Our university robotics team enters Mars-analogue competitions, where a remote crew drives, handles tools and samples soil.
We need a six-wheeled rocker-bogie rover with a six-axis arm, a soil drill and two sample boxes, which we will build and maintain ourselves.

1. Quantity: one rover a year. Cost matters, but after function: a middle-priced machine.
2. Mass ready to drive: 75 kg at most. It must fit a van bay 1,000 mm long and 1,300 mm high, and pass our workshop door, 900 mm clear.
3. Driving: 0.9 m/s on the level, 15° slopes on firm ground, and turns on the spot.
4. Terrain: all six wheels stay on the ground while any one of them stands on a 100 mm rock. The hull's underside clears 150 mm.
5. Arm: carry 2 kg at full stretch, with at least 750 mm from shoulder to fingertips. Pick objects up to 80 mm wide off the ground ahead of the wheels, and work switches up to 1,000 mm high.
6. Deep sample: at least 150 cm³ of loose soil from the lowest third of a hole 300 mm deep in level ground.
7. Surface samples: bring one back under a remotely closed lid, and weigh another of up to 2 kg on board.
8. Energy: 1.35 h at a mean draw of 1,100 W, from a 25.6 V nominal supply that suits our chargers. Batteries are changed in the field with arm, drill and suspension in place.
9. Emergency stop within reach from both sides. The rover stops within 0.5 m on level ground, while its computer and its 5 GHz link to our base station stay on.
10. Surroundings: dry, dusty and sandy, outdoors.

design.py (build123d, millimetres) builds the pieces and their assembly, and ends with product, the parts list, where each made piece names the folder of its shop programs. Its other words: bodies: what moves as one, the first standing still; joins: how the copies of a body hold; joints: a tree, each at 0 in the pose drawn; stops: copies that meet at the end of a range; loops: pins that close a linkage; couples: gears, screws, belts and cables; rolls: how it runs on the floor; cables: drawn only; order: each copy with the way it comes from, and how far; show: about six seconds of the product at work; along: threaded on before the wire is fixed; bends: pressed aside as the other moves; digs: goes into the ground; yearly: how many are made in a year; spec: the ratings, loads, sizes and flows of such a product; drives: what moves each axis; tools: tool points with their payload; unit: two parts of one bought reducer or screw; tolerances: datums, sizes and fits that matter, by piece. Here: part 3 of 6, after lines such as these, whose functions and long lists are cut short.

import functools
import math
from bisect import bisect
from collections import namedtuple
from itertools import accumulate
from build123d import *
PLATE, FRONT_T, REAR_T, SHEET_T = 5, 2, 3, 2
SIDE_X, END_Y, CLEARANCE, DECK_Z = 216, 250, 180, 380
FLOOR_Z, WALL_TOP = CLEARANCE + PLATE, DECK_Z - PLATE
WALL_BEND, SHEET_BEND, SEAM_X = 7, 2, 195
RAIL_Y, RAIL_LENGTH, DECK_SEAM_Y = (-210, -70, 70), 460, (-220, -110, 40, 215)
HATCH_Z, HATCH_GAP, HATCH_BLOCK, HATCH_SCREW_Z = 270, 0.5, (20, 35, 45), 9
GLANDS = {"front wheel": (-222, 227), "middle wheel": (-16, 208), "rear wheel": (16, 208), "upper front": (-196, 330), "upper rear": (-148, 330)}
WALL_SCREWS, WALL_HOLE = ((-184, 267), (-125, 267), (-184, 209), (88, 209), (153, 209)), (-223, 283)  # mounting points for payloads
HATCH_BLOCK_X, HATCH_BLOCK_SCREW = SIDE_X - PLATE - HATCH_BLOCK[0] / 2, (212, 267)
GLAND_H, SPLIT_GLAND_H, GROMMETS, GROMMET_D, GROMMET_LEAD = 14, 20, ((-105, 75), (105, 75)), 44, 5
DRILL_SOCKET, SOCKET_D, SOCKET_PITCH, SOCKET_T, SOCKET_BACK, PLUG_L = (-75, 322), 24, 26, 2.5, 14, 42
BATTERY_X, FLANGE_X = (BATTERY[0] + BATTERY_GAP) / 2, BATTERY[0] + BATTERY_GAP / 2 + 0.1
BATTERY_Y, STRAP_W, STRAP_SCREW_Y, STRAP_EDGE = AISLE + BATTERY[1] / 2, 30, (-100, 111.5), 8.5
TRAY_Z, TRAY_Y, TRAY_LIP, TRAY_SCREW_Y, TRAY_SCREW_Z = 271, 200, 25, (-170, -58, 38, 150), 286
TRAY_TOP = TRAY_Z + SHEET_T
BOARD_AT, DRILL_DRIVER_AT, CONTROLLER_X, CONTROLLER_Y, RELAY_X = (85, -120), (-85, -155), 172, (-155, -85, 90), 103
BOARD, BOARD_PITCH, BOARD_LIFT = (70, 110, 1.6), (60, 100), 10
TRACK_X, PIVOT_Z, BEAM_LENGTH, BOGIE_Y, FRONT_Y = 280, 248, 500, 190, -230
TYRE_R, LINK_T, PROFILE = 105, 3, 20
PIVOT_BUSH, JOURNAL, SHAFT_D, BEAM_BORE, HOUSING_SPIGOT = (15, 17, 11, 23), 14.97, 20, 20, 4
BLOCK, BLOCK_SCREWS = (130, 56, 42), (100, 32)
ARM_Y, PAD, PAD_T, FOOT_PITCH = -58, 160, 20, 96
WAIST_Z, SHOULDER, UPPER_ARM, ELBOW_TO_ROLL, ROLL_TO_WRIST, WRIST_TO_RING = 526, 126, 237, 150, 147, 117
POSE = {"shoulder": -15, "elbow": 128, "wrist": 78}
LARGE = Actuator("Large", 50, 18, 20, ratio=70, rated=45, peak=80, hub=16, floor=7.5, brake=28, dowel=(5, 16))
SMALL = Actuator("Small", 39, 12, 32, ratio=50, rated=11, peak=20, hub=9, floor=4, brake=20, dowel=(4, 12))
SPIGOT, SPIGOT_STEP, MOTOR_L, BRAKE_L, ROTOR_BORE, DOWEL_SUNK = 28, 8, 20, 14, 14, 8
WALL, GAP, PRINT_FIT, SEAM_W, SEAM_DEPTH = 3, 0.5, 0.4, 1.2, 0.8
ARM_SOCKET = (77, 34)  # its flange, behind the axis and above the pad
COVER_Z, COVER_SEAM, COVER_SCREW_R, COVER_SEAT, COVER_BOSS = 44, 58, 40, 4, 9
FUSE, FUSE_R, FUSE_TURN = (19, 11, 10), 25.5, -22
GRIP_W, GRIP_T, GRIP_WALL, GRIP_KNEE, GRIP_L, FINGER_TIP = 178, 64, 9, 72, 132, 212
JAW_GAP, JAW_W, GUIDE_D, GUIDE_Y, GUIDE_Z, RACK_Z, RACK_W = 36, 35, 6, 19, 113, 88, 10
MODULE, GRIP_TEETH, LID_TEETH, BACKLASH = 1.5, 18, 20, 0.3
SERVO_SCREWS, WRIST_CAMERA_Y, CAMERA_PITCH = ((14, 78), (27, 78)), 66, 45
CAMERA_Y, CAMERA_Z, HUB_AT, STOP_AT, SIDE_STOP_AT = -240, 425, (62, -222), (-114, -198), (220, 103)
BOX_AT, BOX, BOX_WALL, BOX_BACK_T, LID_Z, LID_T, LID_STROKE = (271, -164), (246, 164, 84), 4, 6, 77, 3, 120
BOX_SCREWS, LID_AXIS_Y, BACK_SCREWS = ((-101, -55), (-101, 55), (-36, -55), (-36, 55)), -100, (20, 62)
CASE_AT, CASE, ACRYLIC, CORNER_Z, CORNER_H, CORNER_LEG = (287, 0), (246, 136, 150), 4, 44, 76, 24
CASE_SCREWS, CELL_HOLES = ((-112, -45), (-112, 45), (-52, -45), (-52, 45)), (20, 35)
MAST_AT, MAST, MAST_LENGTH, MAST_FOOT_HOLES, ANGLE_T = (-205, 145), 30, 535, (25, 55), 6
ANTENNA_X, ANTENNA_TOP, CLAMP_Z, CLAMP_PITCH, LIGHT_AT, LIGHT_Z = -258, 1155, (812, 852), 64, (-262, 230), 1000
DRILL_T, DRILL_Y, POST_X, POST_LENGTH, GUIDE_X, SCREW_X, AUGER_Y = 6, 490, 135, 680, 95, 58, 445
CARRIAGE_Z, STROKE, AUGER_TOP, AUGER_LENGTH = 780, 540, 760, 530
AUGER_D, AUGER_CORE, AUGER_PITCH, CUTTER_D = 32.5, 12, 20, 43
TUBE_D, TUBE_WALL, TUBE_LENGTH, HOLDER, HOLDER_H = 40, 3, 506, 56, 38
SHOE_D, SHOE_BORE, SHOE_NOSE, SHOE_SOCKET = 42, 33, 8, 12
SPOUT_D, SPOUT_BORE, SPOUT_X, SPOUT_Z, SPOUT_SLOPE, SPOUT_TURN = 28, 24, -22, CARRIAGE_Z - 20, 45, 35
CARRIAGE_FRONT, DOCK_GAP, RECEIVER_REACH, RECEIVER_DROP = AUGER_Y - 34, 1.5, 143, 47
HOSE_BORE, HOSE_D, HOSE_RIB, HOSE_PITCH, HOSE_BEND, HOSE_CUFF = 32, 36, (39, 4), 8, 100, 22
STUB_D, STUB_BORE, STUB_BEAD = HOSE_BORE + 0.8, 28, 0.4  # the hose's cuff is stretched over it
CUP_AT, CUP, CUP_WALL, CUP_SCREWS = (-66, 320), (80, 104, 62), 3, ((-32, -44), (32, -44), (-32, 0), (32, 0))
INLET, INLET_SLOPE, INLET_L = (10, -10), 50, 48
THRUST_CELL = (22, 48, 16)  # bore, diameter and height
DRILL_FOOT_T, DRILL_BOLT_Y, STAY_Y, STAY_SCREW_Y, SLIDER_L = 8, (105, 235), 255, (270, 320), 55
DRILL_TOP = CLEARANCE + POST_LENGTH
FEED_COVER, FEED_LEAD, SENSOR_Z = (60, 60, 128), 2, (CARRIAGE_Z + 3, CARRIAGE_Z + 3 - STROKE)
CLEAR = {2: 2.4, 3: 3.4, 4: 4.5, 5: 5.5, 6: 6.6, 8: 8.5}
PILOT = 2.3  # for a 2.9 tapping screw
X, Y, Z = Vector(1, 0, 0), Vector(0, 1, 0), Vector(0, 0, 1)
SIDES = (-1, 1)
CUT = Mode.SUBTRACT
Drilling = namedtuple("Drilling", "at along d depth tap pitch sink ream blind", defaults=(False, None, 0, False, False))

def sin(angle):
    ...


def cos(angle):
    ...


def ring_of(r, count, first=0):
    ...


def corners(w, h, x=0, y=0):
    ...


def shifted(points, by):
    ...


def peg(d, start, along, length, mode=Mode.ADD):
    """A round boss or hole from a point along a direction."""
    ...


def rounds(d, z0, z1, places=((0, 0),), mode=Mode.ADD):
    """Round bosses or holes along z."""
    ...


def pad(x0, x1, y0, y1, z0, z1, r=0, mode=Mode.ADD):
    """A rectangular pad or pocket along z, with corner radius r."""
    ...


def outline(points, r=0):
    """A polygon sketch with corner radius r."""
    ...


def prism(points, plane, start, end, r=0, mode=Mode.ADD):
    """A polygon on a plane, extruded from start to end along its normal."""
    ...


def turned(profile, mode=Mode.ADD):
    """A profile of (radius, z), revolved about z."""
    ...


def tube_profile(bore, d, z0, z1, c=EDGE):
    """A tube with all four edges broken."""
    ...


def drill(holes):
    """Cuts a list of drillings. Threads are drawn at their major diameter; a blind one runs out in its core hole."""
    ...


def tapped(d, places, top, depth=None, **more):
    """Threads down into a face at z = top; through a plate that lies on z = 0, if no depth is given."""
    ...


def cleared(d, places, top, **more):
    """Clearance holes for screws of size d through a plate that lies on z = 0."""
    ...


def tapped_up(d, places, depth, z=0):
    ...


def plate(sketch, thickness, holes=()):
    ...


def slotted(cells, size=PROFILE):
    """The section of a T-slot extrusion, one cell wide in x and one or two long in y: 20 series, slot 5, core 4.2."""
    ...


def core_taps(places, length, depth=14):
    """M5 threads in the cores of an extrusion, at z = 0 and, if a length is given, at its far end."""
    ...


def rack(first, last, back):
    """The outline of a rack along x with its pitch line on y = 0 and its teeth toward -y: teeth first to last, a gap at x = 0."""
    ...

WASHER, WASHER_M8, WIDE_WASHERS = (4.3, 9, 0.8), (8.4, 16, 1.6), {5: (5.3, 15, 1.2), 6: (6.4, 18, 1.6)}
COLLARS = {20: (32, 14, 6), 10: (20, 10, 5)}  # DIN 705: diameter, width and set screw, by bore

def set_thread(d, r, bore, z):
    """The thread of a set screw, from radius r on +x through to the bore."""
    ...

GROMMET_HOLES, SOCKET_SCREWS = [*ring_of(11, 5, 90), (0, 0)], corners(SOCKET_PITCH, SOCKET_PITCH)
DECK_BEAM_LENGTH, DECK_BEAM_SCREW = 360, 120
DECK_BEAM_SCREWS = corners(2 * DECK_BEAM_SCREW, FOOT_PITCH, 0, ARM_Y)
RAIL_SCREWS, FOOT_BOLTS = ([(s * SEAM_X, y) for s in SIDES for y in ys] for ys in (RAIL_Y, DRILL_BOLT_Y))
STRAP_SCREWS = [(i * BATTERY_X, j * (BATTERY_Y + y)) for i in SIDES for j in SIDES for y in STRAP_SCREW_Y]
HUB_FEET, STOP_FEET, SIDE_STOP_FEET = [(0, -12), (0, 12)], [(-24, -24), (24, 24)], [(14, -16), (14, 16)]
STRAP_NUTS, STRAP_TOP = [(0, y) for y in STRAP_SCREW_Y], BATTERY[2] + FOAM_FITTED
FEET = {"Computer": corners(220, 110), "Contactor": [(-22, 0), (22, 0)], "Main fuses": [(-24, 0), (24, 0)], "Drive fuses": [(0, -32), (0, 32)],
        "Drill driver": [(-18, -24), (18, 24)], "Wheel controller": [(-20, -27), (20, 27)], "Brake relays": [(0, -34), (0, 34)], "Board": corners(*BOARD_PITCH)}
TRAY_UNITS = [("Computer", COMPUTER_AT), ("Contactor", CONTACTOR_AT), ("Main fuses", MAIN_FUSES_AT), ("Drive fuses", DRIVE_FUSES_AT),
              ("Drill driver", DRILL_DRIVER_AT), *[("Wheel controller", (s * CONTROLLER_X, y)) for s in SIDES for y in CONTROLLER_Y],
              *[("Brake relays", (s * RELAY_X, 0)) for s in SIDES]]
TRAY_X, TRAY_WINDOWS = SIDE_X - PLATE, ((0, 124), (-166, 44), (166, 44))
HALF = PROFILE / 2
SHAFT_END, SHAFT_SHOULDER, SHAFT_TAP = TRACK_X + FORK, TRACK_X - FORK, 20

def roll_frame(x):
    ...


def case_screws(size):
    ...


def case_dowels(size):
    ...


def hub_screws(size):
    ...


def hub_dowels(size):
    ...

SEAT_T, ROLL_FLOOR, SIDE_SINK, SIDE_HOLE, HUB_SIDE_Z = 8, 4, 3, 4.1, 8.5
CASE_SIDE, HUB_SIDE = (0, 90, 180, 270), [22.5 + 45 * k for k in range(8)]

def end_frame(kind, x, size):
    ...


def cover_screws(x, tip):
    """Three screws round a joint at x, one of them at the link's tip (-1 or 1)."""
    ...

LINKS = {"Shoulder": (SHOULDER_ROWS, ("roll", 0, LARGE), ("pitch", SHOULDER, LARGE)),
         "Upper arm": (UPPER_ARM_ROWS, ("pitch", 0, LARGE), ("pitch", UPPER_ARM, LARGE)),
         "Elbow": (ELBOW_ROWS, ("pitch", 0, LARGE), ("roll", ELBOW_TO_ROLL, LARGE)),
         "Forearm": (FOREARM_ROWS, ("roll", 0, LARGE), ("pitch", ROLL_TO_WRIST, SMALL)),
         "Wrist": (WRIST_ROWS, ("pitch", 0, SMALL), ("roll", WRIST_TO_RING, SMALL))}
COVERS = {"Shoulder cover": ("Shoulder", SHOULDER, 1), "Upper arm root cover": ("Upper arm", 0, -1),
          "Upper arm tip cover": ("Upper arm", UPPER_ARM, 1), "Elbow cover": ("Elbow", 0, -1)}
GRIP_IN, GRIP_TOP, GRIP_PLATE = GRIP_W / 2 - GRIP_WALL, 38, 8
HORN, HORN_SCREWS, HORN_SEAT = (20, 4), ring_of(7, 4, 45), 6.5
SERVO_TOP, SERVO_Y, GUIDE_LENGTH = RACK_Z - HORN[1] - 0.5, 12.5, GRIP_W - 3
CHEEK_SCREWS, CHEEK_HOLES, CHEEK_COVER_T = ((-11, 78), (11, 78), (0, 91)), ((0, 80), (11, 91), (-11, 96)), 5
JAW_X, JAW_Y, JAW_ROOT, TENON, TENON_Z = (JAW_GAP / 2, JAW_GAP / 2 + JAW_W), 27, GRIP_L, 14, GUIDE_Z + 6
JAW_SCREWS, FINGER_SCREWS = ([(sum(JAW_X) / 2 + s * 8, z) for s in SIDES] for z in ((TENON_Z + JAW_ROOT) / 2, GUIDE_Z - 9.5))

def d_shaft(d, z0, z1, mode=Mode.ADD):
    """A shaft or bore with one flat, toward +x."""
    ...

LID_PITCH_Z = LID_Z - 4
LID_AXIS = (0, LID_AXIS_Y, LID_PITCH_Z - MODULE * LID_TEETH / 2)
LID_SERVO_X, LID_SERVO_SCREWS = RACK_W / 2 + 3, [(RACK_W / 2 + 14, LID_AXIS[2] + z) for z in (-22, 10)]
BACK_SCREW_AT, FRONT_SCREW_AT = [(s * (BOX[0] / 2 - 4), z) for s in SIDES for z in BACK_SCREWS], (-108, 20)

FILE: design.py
def make_sample_box():
    w, l, h = BOX[0] / 2, BOX[1] / 2, BOX[2]
    with BuildPart() as part:
        pad(-w, w, -l, l, 0, h)
        fillet(part.edges().filter_by(Axis.Z).group_by(Axis.Y)[0], 3)
        pad(BOX_WALL - w, w - BOX_WALL, BOX_WALL - l, l, BOX_WALL, LID_Z - 10, mode=CUT)
        half = [(w - BOX_WALL, LID_Z - 10), (w - 10, LID_Z - 4), (w - 10, LID_Z), (w - BOX_WALL, LID_Z), (w - BOX_WALL, LID_Z + LID_T + 0.5), (w - 7, h - 0.5), (w - 7, h)]
        prism(half + [(-x, z) for x, z in half[::-1]], Plane.XZ, -l, l - BOX_WALL, mode=CUT)
        prism(half[2:] + [(-x, z) for x, z in half[:1:-1]], Plane.XZ, l - BOX_WALL, l, mode=CUT)
        pad(-RACK_W / 2 - 0.5, RACK_W / 2 + 0.5, -l, BOX_WALL - l, LID_PITCH_Z - MODULE - 0.5, h, mode=CUT)
        for s in SIDES:
            pad(s * (w - 4) - 4, s * (w - 4) + 4, l - 14, l, 0, LID_Z - 4)
        for x, z in BACK_SCREW_AT:
            peg(PILOT, (x, l, z), -Y, 12, CUT)
        pad(LID_SERVO_X, LID_SERVO_X + 22, BOX_WALL - l, 10 - l, 0, LID_Z - 4)
        pad(FRONT_SCREW_AT[0] - 4, FRONT_SCREW_AT[0] + 4, BOX_WALL - l, 10 - l, 0, FRONT_SCREW_AT[1] + 4)
        for x, z in (*LID_SERVO_SCREWS, FRONT_SCREW_AT):
            peg(PILOT, (x, -l, z), Y, 10, CUT)
        rounds(CLEAR[4], 0, BOX_WALL, BOX_SCREWS, CUT)
    return part.part


def make_box_back():
    with BuildPart() as part:
        pad(-BOX[0] / 2, BOX[0] / 2, 0, BOX[2] + 4, 0, BOX_BACK_T, 2)
        rounds(3.3, 0, BOX_BACK_T, BACK_SCREW_AT, CUT)
        rounds(6.2, 0, 3, BACK_SCREW_AT, CUT)
    return part.part


def make_box_lid():
    """Slides out over the front on its rack, until two lugs meet the front wall."""
    w, l = BOX[0] / 2 - BOX_WALL - 0.4, BOX[1] / 2
    with BuildPart() as part:
        pad(-w, w, -l, l, LID_Z, LID_Z + LID_T, 2)
        prism(shifted(rack(-2, 27, LID_Z + LID_T - LID_PITCH_Z), (LID_AXIS_Y, LID_PITCH_Z)), Plane.YZ, -RACK_W / 2, RACK_W / 2)
        for s in SIDES:
            pad(s * 70 - 8, s * 70 + 8, BOX_WALL - l + LID_STROKE, BOX_WALL - l + LID_STROKE + 6, LID_Z - 5, LID_Z)
    return part.part


def make_lid_servo():
    """A micro servo on its mounting shoe."""
    y, z, wall = LID_AXIS[1], LID_AXIS[2], -BOX[1] / 2
    with BuildPart() as part:
        pad(LID_SERVO_X, LID_SERVO_X + 26, y - 6, y + 6, z - 17, z + 6)
        pad(LID_SERVO_X + 4, LID_SERVO_X + 18, y, wall, z - 17, z + 5)
        pad(LID_SERVO_X + 4, LID_SERVO_X + 18, wall - 2, wall, z - 26, z + 14)
        peg(9.1, (LID_SERVO_X, y, z), X, 5, CUT)
        for x, high in LID_SERVO_SCREWS:
            peg(3.2, (x, wall, high), -Y, 2, CUT)
    return part.part


# ======== Clear weighing box, about the middle of its floor

CORNER_T, CORNER_SCREW = 4, 15
CORNER_SCREW_Z = (CORNER_Z + 12, CORNER_Z + CORNER_H - 12)
CASE_WALL_H, SILL_PITCH, SILL_Z = CASE[2] - ACRYLIC, 52, 14
CELL_LEAD_X = 55
CASE_FLOOR_HOLES = cleared(4, [*CASE_SCREWS, *[(x, 0) for x in CELL_HOLES]], ACRYLIC) + cleared(8, [(CELL_LEAD_X, 0)], ACRYLIC)
LONG_PANE_HOLES = cleared(3, [(s * (CASE[0] / 2 - CORNER_SCREW), z - ACRYLIC) for s in SIDES for z in CORNER_SCREW_Z] + [(0, SILL_Z - ACRYLIC)], ACRYLIC)
END_PANE_HOLES = cleared(3, [(s * (CASE[1] / 2 - CORNER_SCREW), z - ACRYLIC) for s in SIDES for z in CORNER_SCREW_Z] + [(s * SILL_PITCH / 2, SILL_Z - ACRYLIC) for s in SIDES], ACRYLIC)


def pane_sketch(w, low, high):
    return outline([(-w / 2, low), (w / 2, low), (w / 2, high), (-w / 2, high)])


CASE_FLOOR, LONG_PANE, END_PANE = (CASE[0], -CASE[1] / 2, CASE[1] / 2), (CASE[0], 0, CASE_WALL_H), (CASE[1] - 2 * ACRYLIC, 0, CASE_WALL_H)


def make_case_floor():
    return plate(pane_sketch(*CASE_FLOOR), ACRYLIC, CASE_FLOOR_HOLES)


def make_long_pane():
    return plate(pane_sketch(*LONG_PANE), ACRYLIC, LONG_PANE_HOLES)


def make_end_pane():
    return plate(pane_sketch(*END_PANE), ACRYLIC, END_PANE_HOLES)


def make_case_corner():
    """Lies round an upright edge, its legs along -x and -y."""
    leg, t = CORNER_LEG, CORNER_T
    with BuildPart() as part:
        prism([(0, 0), (-leg, 0), (-leg, t), (t, t), (t, -leg), (0, -leg)], Plane.XY, CORNER_Z, CORNER_Z + CORNER_H)
        fillet(part.edges().filter_by(Axis.Z).sort_by(Axis((0, 0, 0), (1, 1, 0)))[-1], 3)
        fillet(part.edges().filter_by(Axis.Y).group_by(Axis.X)[0] + part.edges().filter_by(Axis.X).group_by(Axis.Y)[0], 3)
        for z in CORNER_SCREW_Z:
            peg(CLEAR[3], (-CORNER_SCREW, 0, z), Y, t, CUT)
            peg(CLEAR[3], (0, -CORNER_SCREW, z), X, t, CUT)
    return part.part


def floor_hook(width, screws_y):
    """Hooks under the overhanging floor and is screwed to the pane above it."""
    with BuildPart() as part:
        prism([(0, 0), (-20, 0), (-20, -CORNER_T), (CORNER_T, -CORNER_T), (CORNER_T, 22), (0, 22)], Plane.XZ, -width / 2, width / 2)
        fillet(part.edges().filter_by(Axis.X).group_by(Axis.Z)[-1], 3)
        for y in screws_y:
            peg(CLEAR[3], (0, y, SILL_Z), X, CORNER_T, CUT)
    return part.part


def make_case_sill():
    return floor_hook(80, [s * SILL_PITCH / 2 for s in SIDES])


def make_case_clip():
    return floor_hook(20, [0])


CELL_H, PAN_T = 20, 4
CELL_THREADS = tapped_up(4, [(x, 0) for x in CELL_HOLES], 12) + tapped(4, [(-x, 0) for x in CELL_HOLES], CELL_H, 12)


def make_load_cell():
    with BuildPart() as part:
        prism([(-40, 3.5), (14, 3.5), (14, 0), (40, 0), (40, CELL_H - 3.5), (-14, CELL_H - 3.5), (-14, CELL_H), (-40, CELL_H)], Plane.XZ, -6.5, 6.5)
        for s in SIDES:
            peg(10, (s * 4.5, -7, CELL_H / 2), Y, 14, CUT)
        drill(CELL_THREADS)
    return part.part


def make_weighing_pan():
    with BuildPart() as part:
        pad(10 - CASE[0] / 2, CASE[0] / 2 - 10, 10 - CASE[1] / 2, CASE[1] / 2 - 10, 0, PAN_T, 6)
        rounds(CLEAR[4], 0, PAN_T, [(-x, 0) for x in CELL_HOLES], CUT)
    return part.part


# ======== Mast, about its foot; antenna, radio and light

LIGHT_SCREW_Z, COLLAR_Z, TAB_X, TAB_T = (MAST_LENGTH - 10, MAST_LENGTH - 32), (MAST_LENGTH - 45, MAST_LENGTH + 7), 39, 17
ANTENNA, LIGHT = ANTENNA_X - MAST_AT[0], (LIGHT_AT[0] - MAST_AT[0], LIGHT_AT[1] - MAST_AT[1])
LIGHT_FEET, LIGHT_D, LIGHT_BASE, LIGHT_TIER, SHELF_T = [(-14, 0), (14, 0)], 42, 33, 44, 14


def make_mast():
    return plate(slotted(1, MAST), MAST_LENGTH)


def make_mast_angle():
    """The origin is the foot of the mast's front face."""
    with BuildPart() as part:
        prism([(0, 0), (0, 70), (-ANGLE_T, 70), (-ANGLE_T, ANGLE_T), (-70, ANGLE_T), (-70, 0)], Plane.YZ, -14, 14)
        for s in SIDES:
            prism([(0, 0), (0, 30), (-ANGLE_T, 30), (-30, ANGLE_T), (-30, 0)], Plane.YZ, s * 12.5 - 1.5, s * 12.5 + 1.5)
        for reach in MAST_FOOT_HOLES:
            peg(CLEAR[5], (0, 0, reach), -Y, ANGLE_T, CUT)
            peg(CLEAR[5], (0, -reach, 0), Z, ANGLE_T, CUT)
    return part.part


def make_light_bracket():
    """Its slit collar sits on the mast's top; two screws through the tab draw it tight."""
    top = LIGHT_Z - DECK_Z
    with BuildPart() as part:
        rounds(64, *COLLAR_Z)
        pad(0, TAB_X + 8, -TAB_T / 2, TAB_T / 2, *COLLAR_Z, 2)
        for (x, y), z, size in (((-8, 20), COLLAR_Z[0] + 14, 16), ((-20, 36), COLLAR_Z[1] + 20, 22), ((LIGHT[0] + 14, LIGHT[1] - 24), top - SHELF_T, 20)):
            with BuildSketch(Plane.XY.offset(z)), Locations((x, y)):
                RectangleRounded(size, size, 3)
        loft(ruled=True)
        pad(LIGHT[0] - 30, LIGHT[0] + 30, LIGHT[1] - 36, LIGHT[1] + 32, top - SHELF_T, top, 5)
        socket = MAST / 2 + PRINT_FIT / 2
        pad(-socket, socket, -socket, socket, COLLAR_Z[0], MAST_LENGTH, 1, CUT)
        pad(-socket, TAB_X + 8, -1.5, 1.5, *COLLAR_Z, mode=CUT)
        for z in LIGHT_SCREW_Z:
            peg(CLEAR[4], (TAB_X, -TAB_T / 2, z), Y, TAB_T, CUT)
        rounds(10, top - SHELF_T, top, [LIGHT], CUT)
        rounds(CLEAR[4], top - SHELF_T, top, shifted(LIGHT_FEET, LIGHT), CUT)
    return part.part


def make_light_base():
    with BuildPart() as part:
        rounds(LIGHT_D, 0, LIGHT_BASE)
        drill(tapped_up(4, LIGHT_FEET, 13))
    return part.part


def make_light_tier():
    with BuildPart() as part:
        turned([(0, 0), (LIGHT_D / 2, 0), (LIGHT_D / 2, 4), (LIGHT_D / 2 - 0.7, 5), (LIGHT_D / 2 - 0.7, LIGHT_TIER - 1), (LIGHT_D / 2, LIGHT_TIER), (0, LIGHT_TIER)])
    return part.part


def make_light_cap():
    with BuildPart() as part:
        rounds(LIGHT_D, 0, 12)
        fillet(part.edges().group_by(Axis.Z)[-1], 2)
    return part.part


SADDLE_Z, RADIO_Z, RADIO_X = (800 - DECK_Z, 868 - DECK_Z), (537 - DECK_Z, 697 - DECK_Z), -45
RADIO_THREADS = [Drilling((RADIO_X, 0, RADIO_Z[0] + z), (-1, 0, 0), 4, 10, True) for z in (85, 135)]
SADDLE_THREADS = [Drilling((-MAST / 2, s * CLAMP_PITCH / 2, z - DECK_Z), (-1, 0, 0), 6, 9, True) for s in SIDES for z in CLAMP_Z]
ANTENNA_THREAD = tapped(16, [(ANTENNA, 0)], SADDLE_Z[1], 18)


def make_antenna():
    top = ANTENNA_TOP - DECK_Z
    with BuildPart() as part:
        rounds(16, SADDLE_Z[1] - 14, SADDLE_Z[1], [(ANTENNA, 0)])
        rounds(40, SADDLE_Z[1], top - 13, [(ANTENNA, 0)])
        rounds(44, top - 13, top, [(ANTENNA, 0)])
        fillet(part.edges().group_by(Axis.Z)[-1], 2)
    return part.part


def make_antenna_saddle():
    with BuildPart() as part:
        pad(ANTENNA - 23, -MAST / 2 - 1, -23, 23, *SADDLE_Z, 8)
        pad(-MAST / 2 - 9, -MAST / 2, -42, 42, *SADDLE_Z, 2)
        rounds(9, SADDLE_Z[0] - 14, SADDLE_Z[0], [(ANTENNA - 8, s * 12) for s in SIDES])
        drill(SADDLE_THREADS + ANTENNA_THREAD)
    return part.part


def make_radio_plate():
    with BuildPart() as part:
        pad(RADIO_X, RADIO_X + 4, -36, 36, RADIO_Z[0] + 62, SADDLE_Z[0])
        for s in SIDES:
            pad(RADIO_X, RADIO_X + 18, s * 34.5 - 1.5, s * 34.5 + 1.5, RADIO_Z[0] + 62, SADDLE_Z[0])
        for hole in RADIO_THREADS:
            peg(CLEAR[4], hole.at, X, 4, CUT)
    return part.part


def make_radio():
    """With the seam of its cable cap and a row of signal lamps."""
    with BuildSketch(Plane.XY.offset(RADIO_Z[0] + 42)) as seam, Locations((RADIO_X - 17, -6)):
        Rectangle(40, 90)
        RectangleRounded(34 - 2 * SEAM_DEPTH, 84 - 2 * SEAM_DEPTH, 10, mode=CUT)
    with BuildPart() as part:
        pad(RADIO_X - 34, RADIO_X, -48, 36, *RADIO_Z, 11)
        fillet(part.edges().group_by(Axis.Z)[0], 6)
        fillet(part.edges().group_by(Axis.Z)[-1], 3)
        rounds(9, RADIO_Z[1], RADIO_Z[1] + 22, [(RADIO_X - 17, s * 18 - 6) for s in SIDES])
        drill(RADIO_THREADS)
        extrude(seam.sketch, SEAM_W, mode=CUT)
        with Locations((RADIO_X - 34, -24, RADIO_Z[0] + 75)), Locations(*[(0, 0, 7 * k) for k in range(6)], (0, 0, 56)):
            Box(1.6, 8, 2.5, mode=CUT)
    return part.part


def make_mast_clamp():
    """A channel whose toothed flanges reach round the mast."""
    teeth = [(0, 16), (-6, 17), (-4, 22), (-11, 23), (-9, 28), (-16, 29), (-16, 42), (14, 42)]
    with BuildPart() as part:
        prism(teeth + [(x, -y) for x, y in teeth[::-1]], Plane.XY, -11, 11)
        pad(-17, 11, -43, 43, -8, 8, mode=CUT)
        for s in SIDES:
            peg(CLEAR[6], (0, s * CLAMP_PITCH / 2, 0), X, 14, CUT)
    return part.part


# ======== Drill

POSTS, GUIDES = [(s * POST_X, DRILL_Y) for s in SIDES], [(s * GUIDE_X, DRILL_Y) for s in SIDES]
FEED_AT, AUGER_AT = (SCREW_X, DRILL_Y), (0, AUGER_Y)
FOOT_BEARING_FEET, THRUST_CELL_FEET, STEADY_R, STEADY_TURN = [(0, -18), (0, 18)], ring_of(18, 4, 45), 33, -25
STEADY_FEET = shifted(ring_of(STEADY_R, 2, STEADY_TURN), AUGER_AT)
FEED_MOTOR_FEET, COVER_FEET = ring_of(15.5, 4, 45), [(-25, -25), (25, 25)]
SLIDER_FEET, NUT_FEET, AUGER_MOTOR_FEET = [(-14.5, 0), (14.5, 0)], [(0, -11), (0, 11)], corners(42, 42)

# The soil's way: down the spout, through the receiver's elbow, and along the hose into the cup
SPOUT_WAY = Vector(-cos(SPOUT_SLOPE) * cos(SPOUT_TURN), -cos(SPOUT_SLOPE) * sin(SPOUT_TURN), -sin(SPOUT_SLOPE))
RECEIVER_AT = Vector(SPOUT_X, AUGER_Y, SPOUT_Z) + SPOUT_WAY * RECEIVER_REACH
INLET_AT = Vector(CUP_AT[0] + INLET[0], CUP_AT[1] + INLET[1], DECK_Z + CUP[2])
HOSE_RUN = Vector(RECEIVER_AT.X - INLET_AT.X, RECEIVER_AT.Y - INLET_AT.Y)
INLET_WAY = HOSE_RUN.normalized() * cos(INLET_SLOPE) + Z * sin(INLET_SLOPE)
HOSE_WAY = (RECEIVER_AT - Z * (RECEIVER_DROP - HOSE_CUFF), INLET_AT + INLET_WAY * (HOSE_RUN.length / cos(INLET_SLOPE)), INLET_AT + INLET_WAY * (INLET_L - HOSE_CUFF))
RECEIVER_FEET = [(0, -14), (0, 14)]
RECEIVER_SCREWS = shifted(RECEIVER_FEET, (RECEIVER_AT.X, RECEIVER_AT.Y))

DRILL_FOOT_HOLES = cleared(5, FOOT_BOLTS + POSTS + GUIDES, DRILL_FOOT_T) + cleared(4, shifted(THRUST_CELL_FEET, FEED_AT), DRILL_FOOT_T) + tapped(4, STEADY_FEET, DRILL_FOOT_T)
DRILL_HEAD_HOLES = cleared(5, POSTS + GUIDES, DRILL_T) + cleared(3, shifted(FEED_MOTOR_FEET + COVER_FEET, FEED_AT) + RECEIVER_SCREWS, DRILL_T)
CARRIAGE_HOLES = (tapped(4, [p for g in GUIDES for p in shifted(SLIDER_FEET, g)], DRILL_T) + tapped(3, shifted(NUT_FEET, FEED_AT), DRILL_T)
                  + cleared(4, shifted(AUGER_MOTOR_FEET, AUGER_AT), DRILL_T))

def drill_foot_sketch():
    """Its two arms are bolted through the floor into the flanges of the walls. A notch lets the spout pass, and the spoil."""
    front, edge = DRILL_BOLT_Y[0] - 15, SEAM_X + 13
    half = [(104, AUGER_Y - 60), (150, END_Y), (150, front), (edge, front), (edge, END_Y + 6), (150, AUGER_Y - 25), (150, DRILL_Y + 30)]
    with BuildSketch() as sketch:
        add(outline([(80, AUGER_Y - 35)] + half + [(-x, y) for x, y in half[::-1]] + [(-100, AUGER_Y), (-34, AUGER_Y), (-34, AUGER_Y - 35)], 8))
        with Locations(AUGER_AT):
            Circle(CUTTER_D / 2 + 2, mode=CUT)
        with Locations(FEED_AT):
            Circle(THRUST_CELL[0] / 2, mode=CUT)
    return sketch.sketch


def make_drill_foot():
    return plate(drill_foot_sketch(), DRILL_FOOT_T, DRILL_FOOT_HOLES)


def drill_head_sketch():
    """With a tongue from which the receiver hangs"""
    edge, front, back, tip = POST_X + 15, DRILL_Y - 33, DRILL_Y + 33, round(RECEIVER_AT.Y) - 22
    tongue = shifted([(-14, front), (-14, tip), (14, tip), (14, front)], (round(RECEIVER_AT.X), 0))
    with BuildSketch() as sketch:
        add(outline([(edge, front), (edge, back), (-edge, back), (-edge, front), *tongue], 4))
        with Locations(FEED_AT):
            Circle(6.2, mode=CUT)
    return sketch.sketch


def make_drill_head():
    return plate(drill_head_sketch(), DRILL_T, DRILL_HEAD_HOLES)


def carriage_sketch():
    front, edge = CARRIAGE_FRONT, POST_X - 20
    with BuildSketch() as sketch:
        add(outline([(-190, front), (edge, front), (edge, DRILL_Y + 20), (-edge, DRILL_Y + 20), (-edge, DRILL_Y - 16), (-190, DRILL_Y - 16)], 4))
        for places, d in ((GUIDES, 19.3), ([FEED_AT], 14.3), ([AUGER_AT], 16)):
            with Locations(*places):
                Circle(d / 2, mode=CUT)
    return sketch.sketch


def make_carriage():
    return plate(carriage_sketch(), DRILL_T, CARRIAGE_HOLES)


STAY_LENGTH, STAY_Z = DRILL_Y - HALF - STAY_Y, DECK_Z + HALF
POST_HOLES = core_taps([0], POST_LENGTH) + [Drilling((0, HALF, STAY_Z - CLEARANCE), (0, -1, 0), CLEAR[5], PROFILE)]
STAY_HOLES = core_taps([0], 0) + [Drilling((0, HALF, DRILL_Y - HALF - y), (0, -1, 0), CLEAR[5], PROFILE) for y in STAY_SCREW_Y]


def make_drill_post():
    return plate(slotted(1), POST_LENGTH, POST_HOLES)


def make_drill_stay():
    return plate(slotted(1), STAY_LENGTH, STAY_HOLES)


def make_linear_bearing():
    """Long flanged linear ball bearing LMH10L; its flange lies on z = 0."""
    with BuildPart() as part:
        rounds(19, 6 - SLIDER_L, 0)
        pad(-19.5, 19.5, -12.5, 12.5, 0, 6, 9)
        rounds(10.04, 6 - SLIDER_L, 6, mode=CUT)
        rounds(CLEAR[4], 0, 6, SLIDER_FEET, CUT)
    return part.part


BEARING_Z = CLEARANCE + THRUST_CELL[2]
COUPLING_Z, SCREW_FOOT, RING_FOOT = (DRILL_TOP - 32, DRILL_TOP - 7), BEARING_Z - 12, -1
COUPLING_THREADS, RING_THREAD = set_thread(4, 10, 8, COUPLING_Z[0] + 4) + set_thread(4, 10, 6, COUPLING_Z[1] - 4), set_thread(3, 7, 8, 13.5)


def make_lead_screw():
    """Tr10 x 2 with 8 mm ends. Its shoulder and the nut on its M8 foot clamp the ring of the foot bearing, which takes the thrust both ways."""
    top = COUPLING_Z[0] + 12
    with BuildPart() as part:
        turned([(0, SCREW_FOOT), (4, SCREW_FOOT), (4, BEARING_Z + 16), (5, BEARING_Z + 16), (5, COUPLING_Z[0]), (4, COUPLING_Z[0]), (4, top), (0, top)])
    return part.part


def make_lead_nut():
    with BuildPart() as part:
        rounds(14, -18, 0)
        rounds(29, 0, 4)
        rounds(10.1, -18, 4, mode=CUT)
        rounds(CLEAR[3], 0, 4, NUT_FEET, CUT)
    return part.part


def make_foot_bearing():
    """Flange bearing KFL08."""
    with BuildPart() as part:
        pad(-9, 9, -24, 24, 0, 4, 8)
        rounds(26, 0, 11)
        rounds(13, 0, 11, mode=CUT)
        rounds(16.1, 3.9, 8.1, mode=CUT)
        rounds(CLEAR[4], 0, 4, FOOT_BEARING_FEET, CUT)
    return part.part


def make_foot_bearing_ring():
    with BuildPart() as part:
        rounds(12.6, RING_FOOT, 11.2)
        rounds(14, 11.2, 16)
        rounds(16, 4, 8)
        rounds(8, RING_FOOT, 16, mode=CUT)
        drill(RING_THREAD)
    return part.part


THRUST_CELL_THREADS = tapped_up(4, THRUST_CELL_FEET, 7) + tapped(4, FOOT_BEARING_FEET, THRUST_CELL[2], 7)


def make_thrust_cell():
    """Carries the foot bearing, and so weighs the feed's force whatever the screw's friction. The driver holds the bit at 250 N, since 340 would lift the bogie wheels."""
    bore, d, high = THRUST_CELL
    with BuildPart() as part:
        turned(tube_profile(bore, d, 0, high, 0.5))
        turned([(d / 2 - 1, high / 2 - 1), (d / 2, high / 2 - 1), (d / 2, high / 2 + 1), (d / 2 - 1, high / 2 + 1)], CUT)
        drill(THRUST_CELL_THREADS)
    return part.part


def make_coupling():
    """A jaw coupling: it can't slip, so the motor's encoder gives the true depth."""
    with BuildPart() as part:
        rounds(20, *COUPLING_Z)
        rounds(8, COUPLING_Z[0], COUPLING_Z[0] + 12, mode=CUT)
        rounds(6, COUPLING_Z[0] + 12, COUPLING_Z[1], mode=CUT)
        drill(COUPLING_THREADS)
    return part.part


FEED_MOTOR_THREADS = tapped_up(3, FEED_MOTOR_FEET, 6)


def make_feed_motor():
    with BuildPart() as part:
        rounds(42, 0, 40)
        rounds(40, 40, 122)
        rounds(12, -4, 0)
        rounds(6.1, -4, 10, mode=CUT)
        drill(FEED_MOTOR_THREADS)
    return part.part


def make_feed_motor_shaft():
    with BuildPart() as part:
        rounds(6, -DRILL_T - 19, 10)
    return part.part


def make_feed_cover():
    w, l, h = FEED_COVER
    with BuildPart() as part:
        pad(-w / 2, w / 2, -l / 2, l / 2, 0, h, 2)
        pad(2.4 - w / 2, w / 2 - 2.4, 2.4 - l / 2, l / 2 - 2.4, 0, h - 2.4, mode=CUT)
        for x, y in COVER_FEET:
            pad(x - 4, x + 4, y - 4, y + 4, 0, h - 2)
        rounds(PILOT, 0, 12, COVER_FEET, CUT)
        peg(8, (0, -l / 2, h - 16), Y, 3, CUT)
    return part.part


AUGER_MOTOR_THREADS, AUGER_CAN = tapped_up(4, AUGER_MOTOR_FEET, 10), (-4, 32)


def make_auger_motor():
    """Worm gearmotor: the gear case on z = 0, the motor along -x."""
    with BuildPart() as part:
        pad(-38, 36, -31, 29, 0, 54, 10)
        peg(44, (-30, *AUGER_CAN), -X, 30)
        peg(58, (-55, *AUGER_CAN), -X, 105)
        add(Solid.make_cone(29, 20, 12, Plane((-160, *AUGER_CAN), z_dir=-X)))
        peg(18, (-172, *AUGER_CAN), -X, 7)
        rounds(10.1, 0, 20, mode=CUT)
        drill(AUGER_MOTOR_THREADS)
    return part.part


def make_auger_motor_shaft():
    with BuildPart() as part:
        rounds(10, -DRILL_T - 12, 20)
        d_shaft(10, AUGER_TOP - CARRIAGE_Z - DRILL_T - 16, -DRILL_T - 12)
    return part.part


AUGER_THREADS, CUTTER_Z = [Drilling((10, 0, -8), (-1, 0, 0), 5, 5.5, True)], 8 - AUGER_LENGTH


def flight(d):
    """One turn of the auger's flight, from +x at z = 0."""
    with BuildPart() as turn:
        with BuildLine():
            Helix(AUGER_PITCH, AUGER_PITCH, 8)
        with BuildSketch(Plane.XZ):
            Polygon((4, -1.2), (d / 2, -0.7), (d / 2, 0.7), (4, 1.2), align=None)
        sweep(is_frenet=True)
    return turn.part


def make_auger():
    """z = 0 is the top of its socket. The bevelled first turn runs ahead of the tube and cuts a hole wider than the shoe. At full speed the spoil rises and falls
    from the open spout. The last 100 mm are cut slowly: their 180 cubic centimetres stay on the 16 degree flight until the drill is up, and are then spun into the cup."""
    wide, turn, first = flight(CUTTER_D), flight(AUGER_D), Pos(0, 0, CUTTER_Z) * Rot(0, 0, -90)
    with BuildPart() as cutter:
        add(wide)
        prism([(-1, -0.9), (5, 1.9), (5, 4), (-1, 4)], Plane.YZ, 0, CUTTER_D, mode=CUT)
    with BuildPart() as part:
        turned([(0, -AUGER_LENGTH), (AUGER_CORE / 2, CUTTER_Z - 2), (AUGER_CORE / 2, -24), (10, -20), (10, 0), (0, 0)])
        add([first * cutter.part] + [Pos(0, 0, k * AUGER_PITCH) * first * turn for k in range(1, AUGER_LENGTH // AUGER_PITCH)], clean=False)
        d_shaft(10.05, -16, 0, CUT)
        drill(AUGER_THREADS)
    return part.part


TUBE_TOP, TUBE_BORE = CARRIAGE_Z - 4, TUBE_D - 2 * TUBE_WALL
TUBE_FOOT, TUBE_PIN_Z = TUBE_TOP - TUBE_LENGTH, CARRIAGE_Z - 26
TUBE_HOLES = [Drilling((-TUBE_D / 2, 0, SPOUT_Z - TUBE_FOOT), (1, 0, 0), SPOUT_BORE, 10), Drilling((0, -TUBE_D / 2, TUBE_PIN_Z - TUBE_FOOT), (0, 1, 0), 3, 5)]


def make_auger_tube():
    with BuildPart() as part:
        rounds(TUBE_D, 0, TUBE_LENGTH)
        rounds(TUBE_BORE, 0, TUBE_LENGTH, mode=CUT)
        drill(TUBE_HOLES)
    return part.part


SHOE_OUTSIDE, SHOE_SEAT = [(SHOE_BORE / 2 + 0.5, -SHOE_NOSE), (SHOE_D / 2, -1), (SHOE_D / 2, SHOE_SOCKET)], TUBE_D + 0.15


def make_tube_shoe():
    """Bonded over the tube's mouth, z = 0. It guards the lip, closes the gap round the flight and is the auger's lower bearing."""
    with BuildPart() as part:
        turned([*SHOE_OUTSIDE, (SHOE_SEAT / 2, SHOE_SOCKET), (SHOE_SEAT / 2, 0), (SHOE_BORE / 2, 0), (SHOE_BORE / 2, -SHOE_NOSE)])
    return part.part


def pipe(d, start, corner, end):
    """Two straight rounds that meet in a mitre."""
    first, second = (corner - start).normalized(), (end - corner).normalized()
    mitre = Plane(corner, z_dir=first + second)
    legs = [Solid.make_cylinder(d / 2, (far - corner).length + d, Plane(far, z_dir=corner - far)).split(mitre, keep) for far, keep in ((start, Keep.BOTTOM), (end, Keep.TOP))]
    return legs[0] + legs[1]


def make_tube_holder():
    """Hangs under the carriage from z = 0, with the tube bonded and pinned in its socket. Its spout ends flush with the carriage's front, where it faces the receiver
    at the top of the stroke and is open below. A key reaches the auger's set screw through the spout's roof."""
    outlet, knee, front = Vector(0, 0, SPOUT_Z - CARRIAGE_Z), Vector(SPOUT_X, 0, SPOUT_Z - CARRIAGE_Z), CARRIAGE_FRONT - AUGER_Y
    with BuildPart() as part:
        pad(-HOLDER / 2, HOLDER / 2, -HOLDER / 2, HOLDER / 2, -HOLDER_H, 0, 3)
        for d, mode in ((SPOUT_D, Mode.ADD), (SPOUT_BORE, CUT)):
            add(pipe(d, outlet, knee, knee + SPOUT_WAY * RECEIVER_REACH), mode=mode)
        split(bisect_by=Plane((0, front, 0), z_dir=Y))
        rounds(TUBE_D + PRINT_FIT, -2 * HOLDER_H, TUBE_TOP - CARRIAGE_Z, mode=CUT)
        rounds(10.8, -HOLDER_H, 0, mode=CUT)
        peg(6, (0, 0, AUGER_TOP + AUGER_THREADS[0].at[2] - CARRIAGE_Z), -X, HOLDER, CUT)
        rounds(CLEAR[4], -HOLDER_H, 0, AUGER_MOTOR_FEET, CUT)
        peg(PILOT, (0, -HOLDER / 2, TUBE_PIN_Z - CARRIAGE_Z), Y, HOLDER / 2, CUT)
    return part.part


def hose_stub(end, inward):
    """The bead behind which the clip holds the hose, and the flared mouth, at the end of a stub."""
    mouth = Plane(end, z_dir=inward)
    add(mouth * Solid.make_cone(STUB_D / 2 - STUB_BEAD, STUB_D / 2 + STUB_BEAD, 4, Plane.XY.offset(2)))
    add(mouth * Solid.make_cone(STUB_BORE / 2 + 1, STUB_BORE / 2, 5), mode=CUT)
    peg(STUB_BORE, end, inward, 8, CUT)


def make_receiver():
    """Hangs from the drill's head, just clear of the carriage's way, and holds the hose's upper end, so the hose never moves. The origin is its elbow."""
    top, way = DRILL_TOP - RECEIVER_AT.Z, (-SPOUT_WAY * RECEIVER_REACH, Vector(), -Z * RECEIVER_DROP)
    with BuildPart() as part:
        prism([(-11, 0), (11, 0), (11, top - 40), (20, top - 14), (20, top), (-20, top), (-20, top - 14), (-11, top - 40)], Plane.YZ, -9, 9)
        for s in SIDES:
            pad(s * 5.5 - 4, s * 5.5 + 4, -8, 8, 30, top - 20, mode=CUT)
        for d, mode in ((STUB_D, Mode.ADD), (STUB_BORE, CUT)):
            add(pipe(d, *way), mode=mode)
        split(bisect_by=Plane((0, CARRIAGE_FRONT - DOCK_GAP - RECEIVER_AT.Y, 0), z_dir=-Y))
        hose_stub(way[2], Z)
        rounds(PILOT, top - 13, top, RECEIVER_FEET, CUT)
    return part.part


def make_soil_hose():
    """Corrugated, with a plain cuff at each end; it falls 50 degrees or more all along."""
    with BuildLine() as line:
        FilletPolyline(*HOSE_WAY, radius=HOSE_BEND)
    path, (rib, width) = line.wire(), HOSE_RIB
    across_path = lambda s: Plane(path @ (s / path.length), z_dir=path % (s / path.length))
    with BuildPart() as part:
        sweep(across_path(0) * Face(Wire.make_circle(HOSE_D / 2)), path)
        add([Solid.make_cylinder(rib / 2, width, across_path(s)) for s in range(HOSE_CUFF, int(path.length) - HOSE_CUFF, HOSE_PITCH)])
        sweep(across_path(0) * Face(Wire.make_circle(HOSE_BORE / 2)), path, mode=CUT)
    return part.part


def make_hose_clip():
    """Drawn as tight as it sits, with its worm toward +x."""
    r = HOSE_D / 2 - 0.2
    with BuildPart() as part:
        rounds(2 * r + 1.4, 0, 9)
        pad(r, r + 8, -7, 7, 0, 9, 1)
        peg(7, (r + 4.5, 7, 4.5), Y, 5)
        rounds(2 * r, 0, 9, mode=CUT)
    return part.part


def make_tube_steady():
    """Lets the cutter pass and guides the tube at the drill's foot."""
    r = CUTTER_D / 2 + 0.5
    with BuildPart() as part:
        pad(-STEADY_R - 7, STEADY_R + 7, -9, 9, 0, 6, 6)
        rounds(2 * r + 11, 0, 9)
        turned([(0, 0), (r + 2, 0), (r, 2), (r, 6), (r + 3, 9), (0, 9)], CUT)
        rounds(CLEAR[4], 0, 6, ring_of(STEADY_R, 2), CUT)
    return part.part


def make_soil_cup():
    """Holds 400 cubic centimetres, more than the tube does. It stands on the deck's tongue, and comes off with the screws of its lid."""
    w, l, h = CUP[0] / 2, CUP[1] / 2, CUP[2]
    with BuildPart() as part:
        pad(-w, w, -l, l, 0, h, 6)
        pad(CUP_WALL - w, w - CUP_WALL, CUP_WALL - l, l - CUP_WALL, CUP_WALL, h, 3, CUT)
        rounds(13, 0, h, CUP_SCREWS)
        rounds(CLEAR[5], 0, h, CUP_SCREWS, CUT)
    return part.part


def make_cup_lid():
    """z = 0 is the cup's rim; the hose goes over the slanted inlet."""
    w, l, start = CUP[0] / 2, CUP[1] / 2, Vector(INLET) - INLET_WAY * STUB_D
    with BuildPart() as part:
        peg(STUB_D, start, INLET_WAY, STUB_D + INLET_L)
        split(bisect_by=Plane.XY)
        pad(-w, w, -l, l, 0, CUP_WALL, 6)
        peg(STUB_BORE, start, INLET_WAY, STUB_D + INLET_L, CUT)
        hose_stub(Vector(INLET) + INLET_WAY * INLET_L, -INLET_WAY)
        rounds(CLEAR[5], 0, CUP_WALL, CUP_SCREWS, CUT)
    return part.part


def make_end_switch():
    with BuildPart() as part:
        pad(-8, 0, -7, 7, -16, 8, 1)
        peg(CLEAR[4], (0, 0, -10), -X, 8, CUT)
        peg(8, (-4, 0, -10), -X, 4, CUT)
    return part.part


# ======== Where each copy stands, on which body, and when it goes in

PLACES, BODIES, JOINS, FASTENERS, ORDER = {}, {"hull": []}, [], {}, []
SCREW_STANDARDS = {"Cap screw": "ISO4762", "Button screw": "ISO7380", "Countersunk screw": "ISO10642", "Hex bolt": "ISO4017", "Set screw": "ISO4026"}
NAMES = {-1: "right", 1: "left"}


def at(x, y, z, up=Z, along=None):
    """A place with its own z along up and its own x along along."""
    return Plane((x, y, z), x_dir=along or (Y if abs(up.X) > 0.9 else X), z_dir=up).location


def on(frame, points, z, up=Z):
    return [frame * at(x, y, z, up) for x, y in points]


def listed(vector):
    return [round(v, 4) + 0 for v in Vector(vector)]


def way_of(place, local=Z):
    return (place * Pos(local)).position - place.position


def copy_of(name, place, body):
    PLACES.setdefault(name, []).append(place)
    BODIES.setdefault(body, []).append(f"{name}-{len(PLACES[name])}")
    return BODIES[body][-1]


def put(steps, name, places, body="hull", way=None, travel=40):
    """Puts copies in from a direction; from their own +z, if none is given."""
    names, by_way = [], {}
    for place in places if isinstance(places, list) else [places]:
        names.append(copy_of(name, place, body))
        by_way.setdefault(tuple(listed(way or way_of(place))), []).append(names[-1])
    steps += [{"put": some, "from": list(direction), "travel": travel} for direction, some in by_way.items()]
    return names if isinstance(places, list) else names[0]


def unit(steps, parts, way=None, travel=40):
    """Puts in several parts (name, place, body) together, such as those of one bought unit."""
    names = [copy_of(*part) for part in parts]
    steps.append({"put": names, "from": listed(way or way_of(parts[0][1])), "travel": travel})
    return names


def group(steps, name, built, way, travel=60):
    steps += [{"group": name, "steps": built}, {"put": ["@" + name], "from": listed(way), "travel": travel}]


def screws(steps, kind, d, length, places, body="hull"):
    name = f"Tapping screw {d}x{length}" if kind == "Tapping screw" else f"{kind} M{d}x{length}"
    FASTENERS[name] = f"TAPPING {d}x{length}" if kind == "Tapping screw" else f"{SCREW_STANDARDS[kind]} M{d}x{length}"
    return put(steps, name, places, body, travel=length + 2)


def nuts(steps, d, places, body="hull"):
    FASTENERS[f"Lock nut M{d}"] = f"ISO10511 M{d}"
    return put(steps, f"Lock nut M{d}", places, body, travel=14)


def washers(steps, d, places, body="hull"):
    """Wide washers, which bridge the slot of an extrusion."""
    return put(steps, f"Wide washer M{d}", places, body, travel=15)


def join(how, *pairs):
    JOINS.extend([a, b, how] for a, b in pairs)


def clinch(steps, d, places, sheet):
    join("press", *[(nut, sheet) for nut in put(steps, f"Clinch nut M{d}", places, travel=6)])


HERE = Location()

# ---- Arm, built aside on its base
FRAMES = {"Shoulder": at(0, ARM_Y, WAIST_Z, -X, Z)}
FRAMES["Upper arm"] = FRAMES["Shoulder"] * Pos(SHOULDER, 0) * Rot(0, 0, -POSE["shoulder"])
FRAMES["Elbow"] = FRAMES["Upper arm"] * Pos(UPPER_ARM, 0) * Rot(0, 0, -POSE["elbow"])
FRAMES["Forearm"] = FRAMES["Elbow"] * Pos(ELBOW_TO_ROLL, 0)
FRAMES["Wrist"] = FRAMES["Forearm"] * Pos(ROLL_TO_WRIST, 0) * Rot(0, 0, -POSE["wrist"])
GRIPPER = FRAMES["Wrist"] * roll_frame(WRIST_TO_RING).location * Pos(0, 0, SMALL.hub) * Rot(0, 0, -90)
ARM, ARM_AXES, BOARDS = [], [], []
put(ARM, "Arm base", Pos(0, ARM_Y, DECK_Z + PAD_T))
ARM_PLUG = at(0, ARM_Y + ARM_SOCKET[0], DECK_Z + PAD_T + ARM_SOCKET[1], Y)
put(ARM, "Panel socket", ARM_PLUG)
screws(ARM, "Tapping screw", 2.9, 9.5, on(ARM_PLUG, SOCKET_SCREWS, SOCKET_T))
put(ARM, "Plug", ARM_PLUG)


def side_screws(frame, size, z, angles):
    return [frame * at((size.r - SIDE_SINK) * cos(a), (size.r - SIDE_SINK) * sin(a), z, Vector(cos(a), sin(a)), Z) for a in angles]


def seat_screws(steps, size, length, places, body):
    """The large joints have a washer under each head."""
    if size is LARGE:
        put(steps, "Washer", places, body, travel=3)
        places = [place * Pos(0, 0, WASHER[2]) for place in places]
    screws(steps, "Cap screw", 4, length, places, body)


def fit_actuator(steps, size, case, before, after, case_sideways):
    """An actuator gets its dowels and goes into the link before; case is its frame on that link."""
    name, built, (d, length), back = f"arm {len(ARM_AXES) + 1}", [], size.dowel, -size.ring - SPIGOT
    output, hub_sideways = OUTPUTS[after]
    BOARDS.append(case * Rot(0, 0, -90 * case_sideways))
    parts = unit(built, [(f"{size.name} {part}", case, before) for part in ("gear case", "output bearing", "stator", "brake")]
                 + [(f"{size.name} rotor", case, name + " rotor"), (f"{size.name} flexspline", output, after), (f"{size.name} joint board", BOARDS[-1], before)])
    FASTENERS[f"Dowel {d}x{length}"] = f"ISO2338 {d}x{length}"
    for sideways, places, carrier, part in ((case_sideways, on(case, case_dowels(size), back + DOWEL_SUNK, -Z), before, parts[0]),
                                            (hub_sideways, on(output, hub_dowels(size), size.hub - DOWEL_SUNK), after, parts[5])):
        if not sideways:
            join("press", *[(dowel, part) for dowel in put(built, f"Dowel {d}x{length}", places, carrier, travel=10)])
    group(steps, name + " actuator", built, way_of(case))
    if case_sideways:
        screws(steps, "Button screw", 4, 12, side_screws(case, size, back + SPIGOT / 2, CASE_SIDE), before)
    else:
        seat_screws(steps, size, 16, on(case, case_screws(size), back - SEAT_T, -Z), before)
    ARM_AXES.append((name, size, case, before, after, parts))


# The frame in which each body sits on the output before it, and whether it is screwed from the side
OUTPUTS = {link.lower(): (FRAMES[link] * end_frame(*start).location, start[0] == "roll") for link, (rows, start, end) in LINKS.items()}
OUTPUTS["gripper"] = (FRAMES["Wrist"] * roll_frame(WRIST_TO_RING).location, False)
fit_actuator(ARM, LARGE, OUTPUTS["shoulder"][0], "hull", "shoulder", False)
for (link, (rows, (kind, x, size), end)), after in zip(LINKS.items(), list(OUTPUTS)[1:]):
    steps, body_name = [], link.lower()
    output, sideways = OUTPUTS[body_name]
    put(steps, link + " shell", FRAMES[link], body_name)
    fit_actuator(steps, end[2], FRAMES[link] * end_frame(*end).location, body_name, after, end[0] == "roll")
    group(ARM, body_name + " link", steps, way_of(output), 25 if sideways else 170)
    if sideways:
        screws(ARM, "Button screw", 4, 16, side_screws(output, size, HUB_SIDE_Z, HUB_SIDE), body_name)
    else:
        seat_screws(ARM, size, 16 if size is LARGE else 12, on(output, hub_screws(size), size.hub + size.floor), body_name)
ARM_FUSE = FRAMES["Elbow"] * Rot(0, 0, FUSE_TURN) * Pos(FUSE_R, 0, LARGE.face + LARGE.hub + LARGE.floor)
join("glue", (put(ARM, "Arm fuse", ARM_FUSE, "elbow", travel=20), "Elbow shell-1"))
for name, (link, x, tip) in COVERS.items():
    put(ARM, name, FRAMES[link], link.lower(), way_of(FRAMES[link], Z * -tip), 20)
    screws(ARM, "Tapping screw", 2.9, 13, on(FRAMES[link], cover_screws(x, tip), -tip * (COVER_Z + COVER_SEAT), Z * -tip), link.lower())
for name, axis in (("Waist band", 0), ("Forearm band", 3)):
    _, size, case, before, after, parts = ARM_AXES[axis]
    ARM.append({"put": [copy_of(name, case, before)], "in_place": "tied"})
    join("tie", (name + "-1", parts[0]))

# ---- Gripper
GRIP_PINION = GRIPPER * Pos(0, 0, RACK_Z) * Rot(0, 0, 180 / GRIP_TEETH)
put(ARM, "Gripper frame", GRIPPER, "gripper", travel=30)
screws(ARM, "Cap screw", 4, 16, on(GRIPPER, hub_screws(SMALL), GRIP_PLATE), "gripper")
WRIST_BAND = GRIPPER * Pos(0, 0, -SMALL.hub) * Rot(0, 0, 180)
ARM.append({"put": [copy_of("Wrist band", WRIST_BAND, "gripper")], "in_place": "tied"})
join("tie", ("Wrist band-1", "Gripper frame-1"))
unit(ARM, [("Gripper servo", GRIPPER, "gripper"), ("Gripper servo horn", GRIP_PINION, "gripper pinion")], travel=85)
screws(ARM, "Cap screw", 3, 25, [GRIPPER * at(x, -GRIP_T / 2, z, -Y) for x, z in SERVO_SCREWS], "gripper")
put(ARM, "Gripper pinion", GRIP_PINION, "gripper pinion", travel=10)
screws(ARM, "Button screw", 3, 10, on(GRIP_PINION, HORN_SCREWS, HORN_SEAT), "gripper pinion")
FINGERS, steps = {}, []
for s in SIDES:
    place, finger = GRIPPER * Rot(0, 0, 90 - 90 * s), NAMES[s] + " finger"
    FINGERS[s] = put(steps, "Finger", place, finger, way_of(place, X), 100)
    bushings = put(steps, "Finger bushing", [place * at(JAW_X[0], k * GUIDE_Y, GUIDE_Z, X) for k in SIDES], finger)
    join("glue", *[(bushing, FINGERS[s]) for bushing in bushings])
    screws(steps, "Tapping screw", 2.9, 9.5, [place * at(x, k * JAW_Y, z, Y * k) for x, z in FINGER_SCREWS for k in SIDES], finger)
group(ARM, "fingers", steps, way_of(GRIPPER), 50)
screws(ARM, "Tapping screw", 2.9, 9.5, [GRIPPER * at(s * GRIP_W / 2, y, z, X * s) for s in SIDES for y, z in CHEEK_SCREWS], "gripper")
put(ARM, "Finger rod", [GRIPPER * at(GUIDE_LENGTH - GRIP_W / 2, s * GUIDE_Y, GUIDE_Z, -X) for s in SIDES], "gripper", travel=GRIP_W)
screws(ARM, "Button screw", 3, 10, [GRIPPER * at(GRIP_W / 2, s * GUIDE_Y, GUIDE_Z, X) for s in SIDES], "gripper")

for s in SIDES:
    place = GRIPPER * Rot(0, 0, 90 - 90 * s)
    jaw = put(ARM, "Jaw", place, NAMES[s] + " finger")
    join("glue", (put(ARM, "Jaw pad", place, NAMES[s] + " finger", way_of(place, -X), 10), jaw))
    screws(ARM, "Tapping screw", 2.9, 25, [place * at(x, k * JAW_Y, z, Y * k) for x, z in JAW_SCREWS for k in SIDES], NAMES[s] + " finger")
camera = GRIPPER * Pos(0, WRIST_CAMERA_Y, GRIP_PLATE)
unit(ARM, [("Depth camera", camera, "gripper"), ("Camera glass", camera, "gripper")], way_of(GRIPPER, Y))
screws(ARM, "Button screw", 3, 8, on(camera, [(s * CAMERA_PITCH / 2, 0) for s in SIDES], -5, -Z), "gripper")

# ---- Hull
ORDER.append({"put": [copy_of("Floor", Pos(0, 0, CLEARANCE), "hull")]})
put(ORDER, "Right wall", HERE)
put(ORDER, "Left wall", HERE)
put(ORDER, "Floor rail", [at(-RAIL_LENGTH / 2, y, CLEARANCE - 5, X, Y) for y in RAIL_Y], way=-Z)
washers(ORDER, 5, on(HERE, RAIL_SCREWS, CLEARANCE - 10, -Z))
screws(ORDER, "Button screw", 5, 25, on(HERE, RAIL_SCREWS, CLEARANCE - 10 - WIDE_WASHERS[5][2], -Z))
join("glue", *[(cushion, "Floor-1") for cushion in put(ORDER, "Battery cushion", [Pos(0, s * BATTERY_Y, FLOOR_Z) for s in SIDES], travel=200)])


def strapped_battery(i, j):
    """A battery under its strap, as a group: left (i = 1) or right, rear (j = 1) or front."""
    place, name, steps, lined = Pos(i * BATTERY_X, j * BATTERY_Y, FLOOR_Z) * Rot(0, 0, 90 - 90 * j), f"{NAMES[i]} {'rear' if j > 0 else 'front'} battery", [], []
    put(steps, "Battery", place)
    strap = put(lined, "Battery strap", place)
    clinch(lined, 4, on(place, STRAP_NUTS, SHEET_T), strap)
    join("glue", (put(lined, "Battery pad", place, way=-Z, travel=90), strap))
    group(steps, name + " strap", lined, Z, 90)
    ORDER.append({"group": name, "steps": steps})
    return "@" + name


for s in SIDES:
    ORDER.append({"put": [strapped_battery(s, -1)], "from": listed(-Y), "travel": END_Y})
screws(ORDER, "Button screw", 4, 10, on(HERE, [p for p in STRAP_SCREWS if p[1] < 0], CLEARANCE, -Z))
for s in SIDES:
    for name, (y, z) in GLANDS.items():
        put(ORDER, "Split gland" if name.startswith("upper") else "Cable gland", at(s * SIDE_X, y, z, X * s), travel=12)
    screws(ORDER, "Cap screw", 4, 6, [at(s * SIDE_X, y, z, X * s) for y, z in WALL_SCREWS])
    put(ORDER, "Hatch block", at(s * HATCH_BLOCK_X, END_Y, HATCH_Z, -Y), way=Y, travel=50)
    screws(ORDER, "Cap screw", 4, 14, at(s * SIDE_X, *HATCH_BLOCK_SCREW, X * s))
    block = at(s * SIDE_X, 0, PIVOT_Z, X * s)
    put(ORDER, "Pivot block", block)
    screws(ORDER, "Cap screw", 5, 35, on(block, corners(*BLOCK_SCREWS), 30))
collars = [at(s * (SIDE_X - PLATE), 0, PIVOT_Z, X * -s, Z) for s in SIDES]
for s, collar in zip(SIDES, collars):
    ORDER.append({"put": [copy_of("Shaft collar", collar, "hull")], "path": [[-s * 60, 0, 0], [0, 0, 160]]})
put(ORDER, "Rocker shaft", at(0, 0, PIVOT_Z, X), travel=2 * SHAFT_END)
screws(ORDER, "Set screw", 6, 6, [collar * at(SHAFT_D / 2 + 6, 0, COLLARS[SHAFT_D][1] / 2, X) for collar in collars])

steps = []
tray = put(steps, "Tray", Pos(0, 0, TRAY_Z))
clinch(steps, 4, [at(s * (TRAY_X - SHEET_T), y, TRAY_SCREW_Z, X * -s) for s in SIDES for y in TRAY_SCREW_Y], tray)
for name, (x, y) in TRAY_UNITS:
    place = Pos(x, y, TRAY_TOP) * Rot(0, 0, 180 * (x == -CONTROLLER_X))
    put(steps, name, place)
    screws(steps, "Button screw", 3, 8, on(place, FEET[name], -SHEET_T, -Z))
board = Pos(*BOARD_AT, TRAY_TOP)
put(steps, "Board spacer", on(board, FEET["Board"], 0))
screws(steps, "Button screw", 3, 6, on(board, FEET["Board"], -SHEET_T, -Z))
put(steps, "Control board", board * Pos(0, 0, BOARD_LIFT))
screws(steps, "Button screw", 3, 6, on(board, FEET["Board"], BOARD_LIFT + BOARD[2]))
group(ORDER, "tray", steps, -Y, 460)
screws(ORDER, "Cap screw", 4, 12, [at(s * SIDE_X, y, TRAY_SCREW_Z, X * s) for s in SIDES for y in TRAY_SCREW_Y])

steps = []
put(steps, "Deck", Pos(0, 0, WALL_TOP))
for s in SIDES:
    beam, y = [], ARM_Y + s * FOOT_PITCH / 2
    put(beam, "Deck beam", at(-DECK_BEAM_LENGTH / 2, y, WALL_TOP - HALF, X, Z))
    for k in SIDES:
        put(beam, "Small slot nut M5", at(k * DECK_BEAM_SCREW, y, WALL_TOP, Z, Y), way=X * k, travel=DECK_BEAM_LENGTH / 2)
    group(steps, f"deck beam {s + 2}", beam, -Z)
screws(steps, "Button screw", 5, 10, on(HERE, DECK_BEAM_SCREWS, DECK_Z))
put(steps, "Grommet", on(HERE, GROMMETS, DECK_Z), travel=10)
stop, hub = Pos(*STOP_AT, DECK_Z), Pos(*HUB_AT, DECK_Z)
unit(steps, [("Stop box", stop, "hull"), ("Stop box lid", stop, "hull"), ("Stop button", stop * Pos(0, 0, 72), "hull")])
put(steps, "USB hub", hub)
screws(steps, "Cap screw", 4, 14, on(stop, STOP_FEET, -PLATE, -Z) + on(hub, HUB_FEET, -PLATE, -Z))
put(steps, "Camera bracket", Pos(0, CAMERA_Y, DECK_Z))
